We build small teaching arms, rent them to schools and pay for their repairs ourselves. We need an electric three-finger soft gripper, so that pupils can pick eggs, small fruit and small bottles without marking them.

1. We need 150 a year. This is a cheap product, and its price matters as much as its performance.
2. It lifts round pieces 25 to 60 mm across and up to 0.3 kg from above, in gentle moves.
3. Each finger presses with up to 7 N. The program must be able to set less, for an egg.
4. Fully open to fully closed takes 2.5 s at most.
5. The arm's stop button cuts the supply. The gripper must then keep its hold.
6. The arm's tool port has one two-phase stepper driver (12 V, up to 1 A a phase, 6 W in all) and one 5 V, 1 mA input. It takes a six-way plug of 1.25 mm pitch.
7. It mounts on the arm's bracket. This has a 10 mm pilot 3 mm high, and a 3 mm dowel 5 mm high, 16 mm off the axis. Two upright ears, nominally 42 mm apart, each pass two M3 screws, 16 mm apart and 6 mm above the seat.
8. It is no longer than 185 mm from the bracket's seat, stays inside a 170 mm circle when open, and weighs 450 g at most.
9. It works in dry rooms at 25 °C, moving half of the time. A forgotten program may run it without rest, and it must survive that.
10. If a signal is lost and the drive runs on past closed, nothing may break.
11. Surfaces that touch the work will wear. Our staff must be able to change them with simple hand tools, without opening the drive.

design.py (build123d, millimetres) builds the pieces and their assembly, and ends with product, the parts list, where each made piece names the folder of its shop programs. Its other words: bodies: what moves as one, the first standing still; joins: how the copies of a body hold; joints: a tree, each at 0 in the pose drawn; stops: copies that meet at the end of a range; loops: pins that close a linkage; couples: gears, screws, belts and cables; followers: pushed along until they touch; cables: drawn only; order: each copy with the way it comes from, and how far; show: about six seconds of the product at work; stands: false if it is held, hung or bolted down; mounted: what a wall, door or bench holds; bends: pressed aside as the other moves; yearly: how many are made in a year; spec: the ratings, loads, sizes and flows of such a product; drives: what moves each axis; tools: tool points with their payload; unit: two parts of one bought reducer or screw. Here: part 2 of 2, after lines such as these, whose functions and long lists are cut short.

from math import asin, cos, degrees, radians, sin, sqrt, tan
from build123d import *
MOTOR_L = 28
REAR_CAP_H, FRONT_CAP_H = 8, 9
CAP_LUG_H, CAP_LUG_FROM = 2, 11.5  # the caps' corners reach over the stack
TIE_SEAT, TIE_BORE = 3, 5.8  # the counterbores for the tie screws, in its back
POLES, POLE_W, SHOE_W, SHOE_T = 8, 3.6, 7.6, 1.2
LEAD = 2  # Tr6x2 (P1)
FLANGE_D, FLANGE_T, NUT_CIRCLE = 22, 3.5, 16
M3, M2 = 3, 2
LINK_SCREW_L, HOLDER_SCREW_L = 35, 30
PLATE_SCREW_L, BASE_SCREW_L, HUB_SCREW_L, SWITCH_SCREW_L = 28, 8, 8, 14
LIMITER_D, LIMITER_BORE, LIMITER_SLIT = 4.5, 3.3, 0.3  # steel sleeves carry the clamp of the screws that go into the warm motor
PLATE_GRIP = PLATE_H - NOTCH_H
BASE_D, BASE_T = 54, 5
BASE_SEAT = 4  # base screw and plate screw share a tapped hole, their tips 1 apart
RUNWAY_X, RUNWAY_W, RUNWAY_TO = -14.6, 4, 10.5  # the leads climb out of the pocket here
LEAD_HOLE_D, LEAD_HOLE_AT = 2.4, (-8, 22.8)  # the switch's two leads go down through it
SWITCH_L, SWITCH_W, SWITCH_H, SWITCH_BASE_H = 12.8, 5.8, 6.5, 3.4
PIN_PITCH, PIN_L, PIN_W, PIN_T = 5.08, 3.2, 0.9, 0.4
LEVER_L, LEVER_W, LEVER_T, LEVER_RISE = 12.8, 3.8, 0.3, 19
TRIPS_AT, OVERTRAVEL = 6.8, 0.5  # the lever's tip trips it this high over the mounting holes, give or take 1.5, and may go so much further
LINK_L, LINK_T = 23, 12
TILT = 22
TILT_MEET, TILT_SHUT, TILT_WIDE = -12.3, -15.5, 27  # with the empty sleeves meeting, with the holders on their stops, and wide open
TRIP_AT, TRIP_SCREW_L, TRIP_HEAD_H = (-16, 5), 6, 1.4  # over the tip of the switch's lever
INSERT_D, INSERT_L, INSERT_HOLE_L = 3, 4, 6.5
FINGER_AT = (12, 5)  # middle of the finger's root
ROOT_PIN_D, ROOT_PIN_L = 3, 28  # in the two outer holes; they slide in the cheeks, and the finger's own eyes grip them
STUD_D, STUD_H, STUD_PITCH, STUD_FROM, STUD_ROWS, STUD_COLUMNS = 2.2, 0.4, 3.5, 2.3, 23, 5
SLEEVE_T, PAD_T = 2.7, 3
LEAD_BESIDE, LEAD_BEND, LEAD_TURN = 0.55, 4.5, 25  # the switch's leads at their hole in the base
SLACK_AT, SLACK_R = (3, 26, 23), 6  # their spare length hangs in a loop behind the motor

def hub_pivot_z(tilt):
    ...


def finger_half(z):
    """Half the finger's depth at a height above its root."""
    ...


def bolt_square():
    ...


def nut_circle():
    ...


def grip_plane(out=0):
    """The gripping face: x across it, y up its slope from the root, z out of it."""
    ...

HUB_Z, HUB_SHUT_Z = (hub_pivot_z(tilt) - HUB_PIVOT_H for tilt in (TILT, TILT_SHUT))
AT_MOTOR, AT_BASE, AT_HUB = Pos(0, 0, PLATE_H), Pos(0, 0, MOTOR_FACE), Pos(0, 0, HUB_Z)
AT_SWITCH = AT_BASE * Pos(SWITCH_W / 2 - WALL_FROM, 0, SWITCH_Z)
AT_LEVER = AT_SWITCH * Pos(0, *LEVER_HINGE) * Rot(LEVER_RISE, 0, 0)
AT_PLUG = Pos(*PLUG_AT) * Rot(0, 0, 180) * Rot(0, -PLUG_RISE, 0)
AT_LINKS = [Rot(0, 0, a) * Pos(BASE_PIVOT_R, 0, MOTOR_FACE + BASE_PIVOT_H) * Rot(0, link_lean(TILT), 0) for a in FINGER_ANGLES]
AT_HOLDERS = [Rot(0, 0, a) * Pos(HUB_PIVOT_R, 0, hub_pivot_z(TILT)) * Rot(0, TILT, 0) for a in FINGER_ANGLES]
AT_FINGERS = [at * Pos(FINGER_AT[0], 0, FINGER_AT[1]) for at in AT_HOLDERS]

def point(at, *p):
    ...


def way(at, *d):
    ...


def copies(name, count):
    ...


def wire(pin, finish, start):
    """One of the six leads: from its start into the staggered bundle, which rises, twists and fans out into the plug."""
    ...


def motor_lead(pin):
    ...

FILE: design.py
def switch_lead(pin_y, side):
    """From its pin along the underside of the switch, out of the pocket, over the back of the base, down through the hole in it, and round a slack loop."""
    hole, x = AT_BASE * Pos(*LEAD_HOLE_AT, BASE_T) * Rot(0, 0, -LEAD_TURN), -side * LEAD_BESIDE
    loop, r = Pos(*SLACK_AT), SLACK_R + x
    return [(point(AT_SWITCH, 0.9, pin_y, -1.1), [0.3, 1, 0]), (point(AT_SWITCH, 1.8 + 1.2 * x, SWITCH_L / 2, -1.1), [0.2, 1, 0]),
            (point(AT_SWITCH, 2.8 + 1.2 * x, RUNWAY_TO, 1.1), [0.35, 1, 0.9]),
            (point(hole, x, -LEAD_BEND, LEAD_BEND), way(hole, 0, 1, 0)), (point(hole, x, 0, 0), DOWN), (point(hole, x, 0, -BASE_T), DOWN),
            (point(loop, 0, 0, r), [1, 0, 0]), (point(loop, r, 0, 0), DOWN), (point(loop, 0, x, -r), [-1, 0, 0])]


MOTOR = "NEMA 17 stepper motor 42 x 28, 1.8 deg, 1 A a phase from a 12 V driver, 0.18 N m, with integral lead screw Tr6x2 and flanged nut"
SWITCH = "micro switch with lever, D2F size, gold contacts, 30 V 0.1 A"
ORANGE = "#ee7612 plastic"
# At 0.6 A the motor gives 0.066 N m at 300 rpm and 0.098 at a creep. The greased nut (friction 0.15, 42 per cent) makes 87 and 129 N of that; the stops are laid out for 150
THRUST, THRUST_PEAK, HUB_SPEED = 85, 150, 10
SHUT = round(HUB_SHUT_Z - HUB_Z, 3)
HOME = SHUT + OVERTRAVEL
MEET, WIDE = (round(hub_pivot_z(t) - hub_pivot_z(TILT), 2) for t in (TILT_MEET, TILT_WIDE))
# The stroke goes on past the sleeves' meeting, so that slim work is squeezed too: at home the empty tips press each other with 2.2 N (24 N at the hub).
# A bar of 20 mm along the pads gets the full grip and one of 15 mm 4.8 N a finger; a short piece at the tool point gets 2.6 N at 20 mm and the full grip from 35
GRIP_FORCE, GRIP_AT = 7, 50  # N on each finger, this far up from its root; it takes up to 52 N at the hub, and bends the finger 11 mm
ARMS = (1, 2, 3)
STATOR = ["Motor rear cap-1", "Motor stator-1", "Motor front cap-1", *copies("Coil former", POLES), *copies("Motor coil", POLES),
          "Motor terminal board-1", "Motor lead grommet-1", "Motor wave washer-1", *copies("Bearing outer ring", 2)]
ROTOR = ["Rotor with lead screw-1", *copies("Bearing inner ring", 2)]
UP, DOWN = [0, 0, 1], [0, 0, -1]


def tapped(places, z0, z1):
    return [{"male": False, "d": M3, "pitch": 0.5, "from": point(at, 0, 0, z0), "to": point(at, 0, 0, z1)} for at in places]


def pivot_steps(screw, nut, at):
    return [{"put": [nut], "from": way(at, 0, -1, 0), "travel": 10}, {"put": [screw], "from": way(at, 0, 1, 0), "travel": 40}]


def arm_steps(i):
    link, finger = AT_LINKS[i - 1], AT_FINGERS[i - 1]
    return [
        {"put": [f"Link-{i}"], "from": way(link, 1, 0, 0), "travel": 25},
        *pivot_steps(f"Link screw-{2 * i - 1}", f"Link nut-{2 * i - 1}", link),
        {"group": f"finger {i}", "steps": [
            {"put": [f"Holder-{i}"]},
            {"put": [f"Finger-{i}"], "from": way(finger, 0, 0, 1), "travel": 20},
            {"put": [f"Root pin-{2 * i - 1}", f"Root pin-{2 * i}"], "from": way(finger, 0, 1, 0), "travel": 35},
            {"put": [f"Sleeve-{i}"], "from": way(finger, 0, 0, 1), "travel": 80}]},
        {"put": [f"@finger {i}"], "from": way(finger, 0, 0, 1), "travel": 30},
        *pivot_steps(f"Holder screw-{i}", f"Holder nut-{i}", finger),
        *pivot_steps(f"Link screw-{2 * i}", f"Link nut-{2 * i}", link)]


product = {
    "name": "Three-finger fin-ray soft gripper",
    "yearly": 150,
    "pieces": {
        # The two plates that lie on the warm motor are ABS
        "Rear plate": {"folder": "rear_plate", "material": "ABS", "finish": ORANGE},
        "Base": {"folder": "base", "material": "ABS", "finish": ORANGE},
        "Hub": {"folder": "hub", "material": "PETG", "finish": ORANGE},
        "Link": {"folder": "link", "material": "PETG", "finish": ORANGE},
        "Holder": {"folder": "holder", "material": "PETG", "finish": ORANGE},
        "Finger": {"folder": "finger", "material": "TPU", "finish": "#0a50c8 plastic"},  # moulded, since the shop prints no soft filament
        "Sleeve": {"folder": "sleeve", "material": "silicone", "finish": "translucent #a9c8e8 silicone"},
        "Motor rear cap": {"bought": MOTOR, "finish": "#92928f aluminium", "material": "aluminium A380"},
        "Motor front cap": {"bought": MOTOR, "finish": "#92928f aluminium", "material": "aluminium A380",
                            "threads": tapped(bolt_square(), MOTOR_L, MOTOR_L - FRONT_CAP_H - CAP_LUG_H)},
        "Motor stator": {"bought": MOTOR, "finish": "black paint", "material": "electrical steel M400-50A"},
        "Coil former": {"bought": MOTOR, "finish": "white plastic", "material": "PA6-GF30"},
        "Motor coil": {"bought": MOTOR, "finish": "copper", "material": "copper"},
        "Motor terminal board": {"bought": MOTOR, "finish": "green plastic", "material": "FR4"},
        "Motor lead grommet": {"bought": MOTOR, "finish": "white plastic", "material": "PA6"},
        "Motor wave washer": {"bought": MOTOR, "finish": "blackened steel", "material": "spring steel"},
        "Bearing outer ring": {"bought": MOTOR, "finish": "steel", "material": "bearing steel 100Cr6"},
        "Bearing inner ring": {"bought": MOTOR, "finish": "steel", "material": "bearing steel 100Cr6"},
        "Rotor with lead screw": {"bought": MOTOR, "finish": "stainless steel", "material": "stainless steel 303"},
        "Lead nut": {"bought": MOTOR, "finish": "brass", "material": "brass C360", "threads": tapped(nut_circle(), 0, -FLANGE_T)},
        "Switch base": {"bought": SWITCH, "finish": "white plastic", "material": "PBT-GF30"},
        "Switch cover": {"bought": SWITCH, "finish": "black plastic", "material": "PBT-GF30"},
        "Switch lever": {"bought": SWITCH, "finish": "stainless steel", "material": "stainless spring steel 301"},
        "Switch button": {"bought": SWITCH, "finish": "#8c1c28 plastic", "material": "acetal (POM)"},
        "Plug": {"bought": "keyed wire-to-wire plug, 6 ways, 1.25 mm pitch, 1 A", "finish": "white plastic", "material": "PA6"},
        "Mount nut": {"bought": "ISO4032 M3"},
        **{name: {"bought": f"split compression limiter for M3, {LIMITER_D} x {length}", "finish": "zinc steel", "material": "spring steel"}
           for name, length in (("Plate limiter", PLATE_GRIP + TIE_SEAT), ("Base limiter", BASE_SEAT))},
        # These screws are bought with a dry locking patch (DIN 267-28). Plate and base screws are drawn up on their limiters, to 0.5 N m, 6 and 4 mm deep in the motor;
        # the others clamp plastic and are drawn up lightly: 220 N, or 15 MPa, under an M3 head
        "Plate screw, nylon patch": {"bought": f"ISO4762 M3x{PLATE_SCREW_L}"},
        "Base screw, nylon patch": {"bought": f"ISO7380 M3x{BASE_SCREW_L}", "finish": "blackened steel"},
        "Switch screw, nylon patch": {"bought": f"ISO4762 M2x{SWITCH_SCREW_L}"},
        "Switch nut": {"bought": "ISO4032 M2"},
        "Hub screw, nylon patch": {"bought": f"ISO4762 M3x{HUB_SCREW_L}"},
        "Link screw": {"bought": f"ISO4762 M3x{LINK_SCREW_L}", "finish": "stainless steel"},
        "Link nut": {"bought": "ISO10511 M3"},
        "Holder screw": {"bought": f"ISO4762 M3x{HOLDER_SCREW_L}", "finish": "blackened steel"},
        "Holder nut": {"bought": "ISO10511 M3"},
        "Root pin": {"bought": f"ISO2338 {ROOT_PIN_D}x{ROOT_PIN_L}", "finish": "stainless steel"},
        "Trip insert": {"bought": f"INSERT M2x{INSERT_L}"},
        "Trip screw, nylon patch": {"bought": f"ISO4017 M2x{TRIP_SCREW_L}"},
    },
    "bodies": {
        "frame": ["Rear plate-1", "Base-1", *STATOR],
        "rotor": ROTOR,
        "hub": ["Hub-1", "Lead nut-1", *copies("Hub screw, nylon patch", 4), "Trip insert-1", "Trip screw, nylon patch-1"],
        **{f"link {i}": [f"Link-{i}", *[f"Link {part}-{n}" for part in ("screw", "nut") for n in (2 * i - 1, 2 * i)]] for i in ARMS},
        **{f"finger {i}": [f"Holder-{i}", f"Finger-{i}", f"Sleeve-{i}", f"Root pin-{2 * i - 1}", f"Root pin-{2 * i}", f"Holder screw-{i}", f"Holder nut-{i}"] for i in ARMS},
        "switch lever": ["Switch lever-1", "Switch button-1"],
    },
    "joins": [
        *[[f"Root pin-{n}", f"Finger-{i}", "press"] for i in ARMS for n in (2 * i - 1, 2 * i)],
        *[[copy, plate, "press"] for name, plate in (("Plate limiter", "Rear plate-1"), ("Base limiter", "Base-1")) for copy in copies(name, 4)],
        *[[f"Sleeve-{i}", f"Finger-{i}", "snap"] for i in ARMS],  # stretched over the tip, and its tabs thumbed into the cells
        ["Trip insert-1", "Hub-1", "press"],  # melted in with a hot tip
    ],
    "joints": [
        # The home switch ends the stroke at the bottom, 0.5 before the holders land on the links' webs, and the controller at the top; 2.8 higher the holders would meet the hub's lugs, with the nut still on
        {"name": "grip", "type": "slide", "on": "frame", "moves": "hub", "at": point(AT_HUB, 0, 0, 0), "axis": UP, "range": [SHUT, WIDE]},
        {"name": "rotor", "type": "hinge", "on": "frame", "moves": "rotor", "at": point(AT_BASE, 0, 0, 0), "axis": UP},
        # The loops keep the fingers to 42 degrees and the links to 11, so these hinges carry no range of their own
        *[{"name": f"finger {i}", "type": "hinge", "on": "hub", "moves": f"finger {i}", "at": point(at, 0, 0, 0), "axis": way(at, 0, 1, 0)} for i, at in zip(ARMS, AT_HOLDERS)],
        *[{"name": f"link {i}", "type": "hinge", "on": "frame", "moves": f"link {i}", "at": point(at, 0, 0, 0), "axis": way(at, 0, 1, 0)} for i, at in zip(ARMS, AT_LINKS)],
        {"name": "home switch", "type": "hinge", "on": "frame", "moves": "switch lever", "at": point(AT_LEVER, 0, 0, 0), "axis": [1, 0, 0], "range": [-LEVER_RISE, 0]},
    ],
    "stops": [{"joint": "grip", "at": SHUT, "between": [f"Holder-{i}", f"Link-{i}"]} for i in ARMS],
    # In the last 1.3 mm of an empty stroke the soft tips press each other aside
    "bends": [[f"{part}-{i}", f"Sleeve-{k}"] for part in ("Finger", "Sleeve") for i in ARMS for k in ARMS if k != i],
    "loops": [{"between": [f"link {i}", f"finger {i}"], "at": point(at, 0, 0, LINK_L), "axis": way(at, 0, 1, 0)} for i, at in zip(ARMS, AT_LINKS)],
    "couples": [{"follows": "rotor", "drive": "grip", "ratio": -360 / LEAD, "between": ["Rotor with lead screw-1", "Lead nut-1"], "unit": True}],
    "followers": [{"joint": "home switch", "between": ["Switch lever-1", "Trip screw, nylon patch-1"], "toward": 1}],  # the switch's own spring lifts its lever
    "drives": [{"joint": "grip", "by": ["Motor stator-1", "Rotor with lead screw-1"], "rated": THRUST, "peak": THRUST_PEAK, "speed": HUB_SPEED, "brake": False}],
    "tools": [{"on": "Sleeve-1", "at": point(AT_FINGERS[0] * grip_plane(STUD_H + PAD_T).location, 0, GRIP_AT, 0), "payload_kg": 0.3}],
    # Supply: the host arm's two-phase chopper driver, from its 12 V 2 A rail, 1 A a phase at most; the host's stop button cuts that rail.
    # The driver makes every move on 0.6 A (2.1 W): 1.7 times the thrust that the full grip takes, and 1.2 times with a dry nut. It rests on 0.3 A, since
    # the fine screw and the motor's detent hold the load. At 12 K/W in a room of 25 C the motor reaches 41 C if it moves half of the time, and 51 C
    # if it never rests. A driver left on 0.8 A makes that 71 C, which its ABS plates bear. Steps past first touch set the grip, 0.6 N for each mm of bending.
    # Motor: plug pins 1 and 2 (yellow, black) are phase A, pins 3 and 4 (white, grey) phase B; they end on the motor's terminal board.
    # Home switch: pins 5 and 6 (red, orange) are its common and its normally closed contact, on a 5 V 1 mA input of the host.
    # The motor's grommet takes a pull on the plug; the switch's leads are longer by their loop, and stay slack whichever way it is pulled.
    "cables": [
        *[wire(pin, f"{colour} plastic", motor_lead(pin)) for pin, colour in enumerate(("#b89030", "black", "white", "light grey"), 1)],
        wire(5, "#a02838 plastic", switch_lead(-PIN_PITCH, -1)),
        wire(6, "#d08020 plastic", switch_lead(PIN_PITCH, 1)),
    ],
    "order": [
        {"put": ["Rear plate-1"]},
        {"put": copies("Plate limiter", 4), "from": UP, "travel": 10},
        {"put": copies("Mount nut", 4), "from": UP, "travel": 10},
        # The motor's four tie screws come out, its caps stay on their seats, and the plate's longer screws go into the same holes
        {"put": [*STATOR, *ROTOR, "Lead nut-1"], "from": UP, "travel": 20},
        {"put": copies("Plate screw, nylon patch", 4), "from": DOWN, "travel": 20},
        {"group": "base", "steps": [
            {"put": ["Base-1"]},
            {"put": copies("Base limiter", 4), "from": DOWN, "travel": 10},
            {"put": copies("Switch nut", 2), "from": UP, "travel": 10},
            {"put": ["Switch base-1", "Switch cover-1", "Switch lever-1", "Switch button-1"], "from": UP, "travel": 20},
            {"put": copies("Switch screw, nylon patch", 2), "from": [1, 0, 0], "travel": 16}]},
        {"put": ["@base"], "from": UP, "travel": 50},
        {"put": copies("Base screw, nylon patch", 4), "from": UP, "travel": 15},
        {"group": "hub", "steps": [
            {"put": ["Hub-1"]},
            {"put": ["Trip insert-1"], "from": DOWN, "travel": 10},
            {"put": ["Trip screw, nylon patch-1"], "from": DOWN, "travel": 10}]},
        # The lead screw is greased before the hub goes on
        {"put": ["@hub"], "from": UP, "travel": 20},
        {"put": copies("Hub screw, nylon patch", 4), "from": UP, "travel": 15},
        *[step for i in ARMS for step in arm_steps(i)],
        {"put": ["Plug-1"], "from": way(AT_PLUG, 1, 0, 0), "travel": 10},  # the leads' contacts are pushed into it last
    ],
    "show": [
        {"move": {"grip": WIDE}, "seconds": 0.5},
        {"move": {"grip": HOME}, "seconds": 2},
        {"move": {"grip": WIDE}, "seconds": 2},
        {"move": {"grip": MEET / 2}, "seconds": 1.2},
        {"move": {"grip": 0}, "seconds": 1},
    ],
    "stands": False,
    "mounted": ["Rear plate-1"],
    "spec": {
        "work": [{"drive": "grip", "by": "motor", "out": "finger 1", "travel": TILT_WIDE - TILT_SHUT, "newtons": len(ARMS) * GRIP_FORCE * (FINGER_AT[1] + GRIP_AT), "rated": THRUST}],
        "loads": [{"on": f"Finger-{i}", "newtons": GRIP_FORCE, "way": way(at, 1, 0, 0), "at": point(at, -finger_half(GRIP_AT), 0, GRIP_AT)} for i, at in zip(ARMS, AT_FINGERS)],
        "grams": 390,
        "volts": 12,
        "watts": 6,
        "mates": [["Base-1", "NEMA 17"]],  # the arm's face, on the rear plate, follows no standard
    },
}
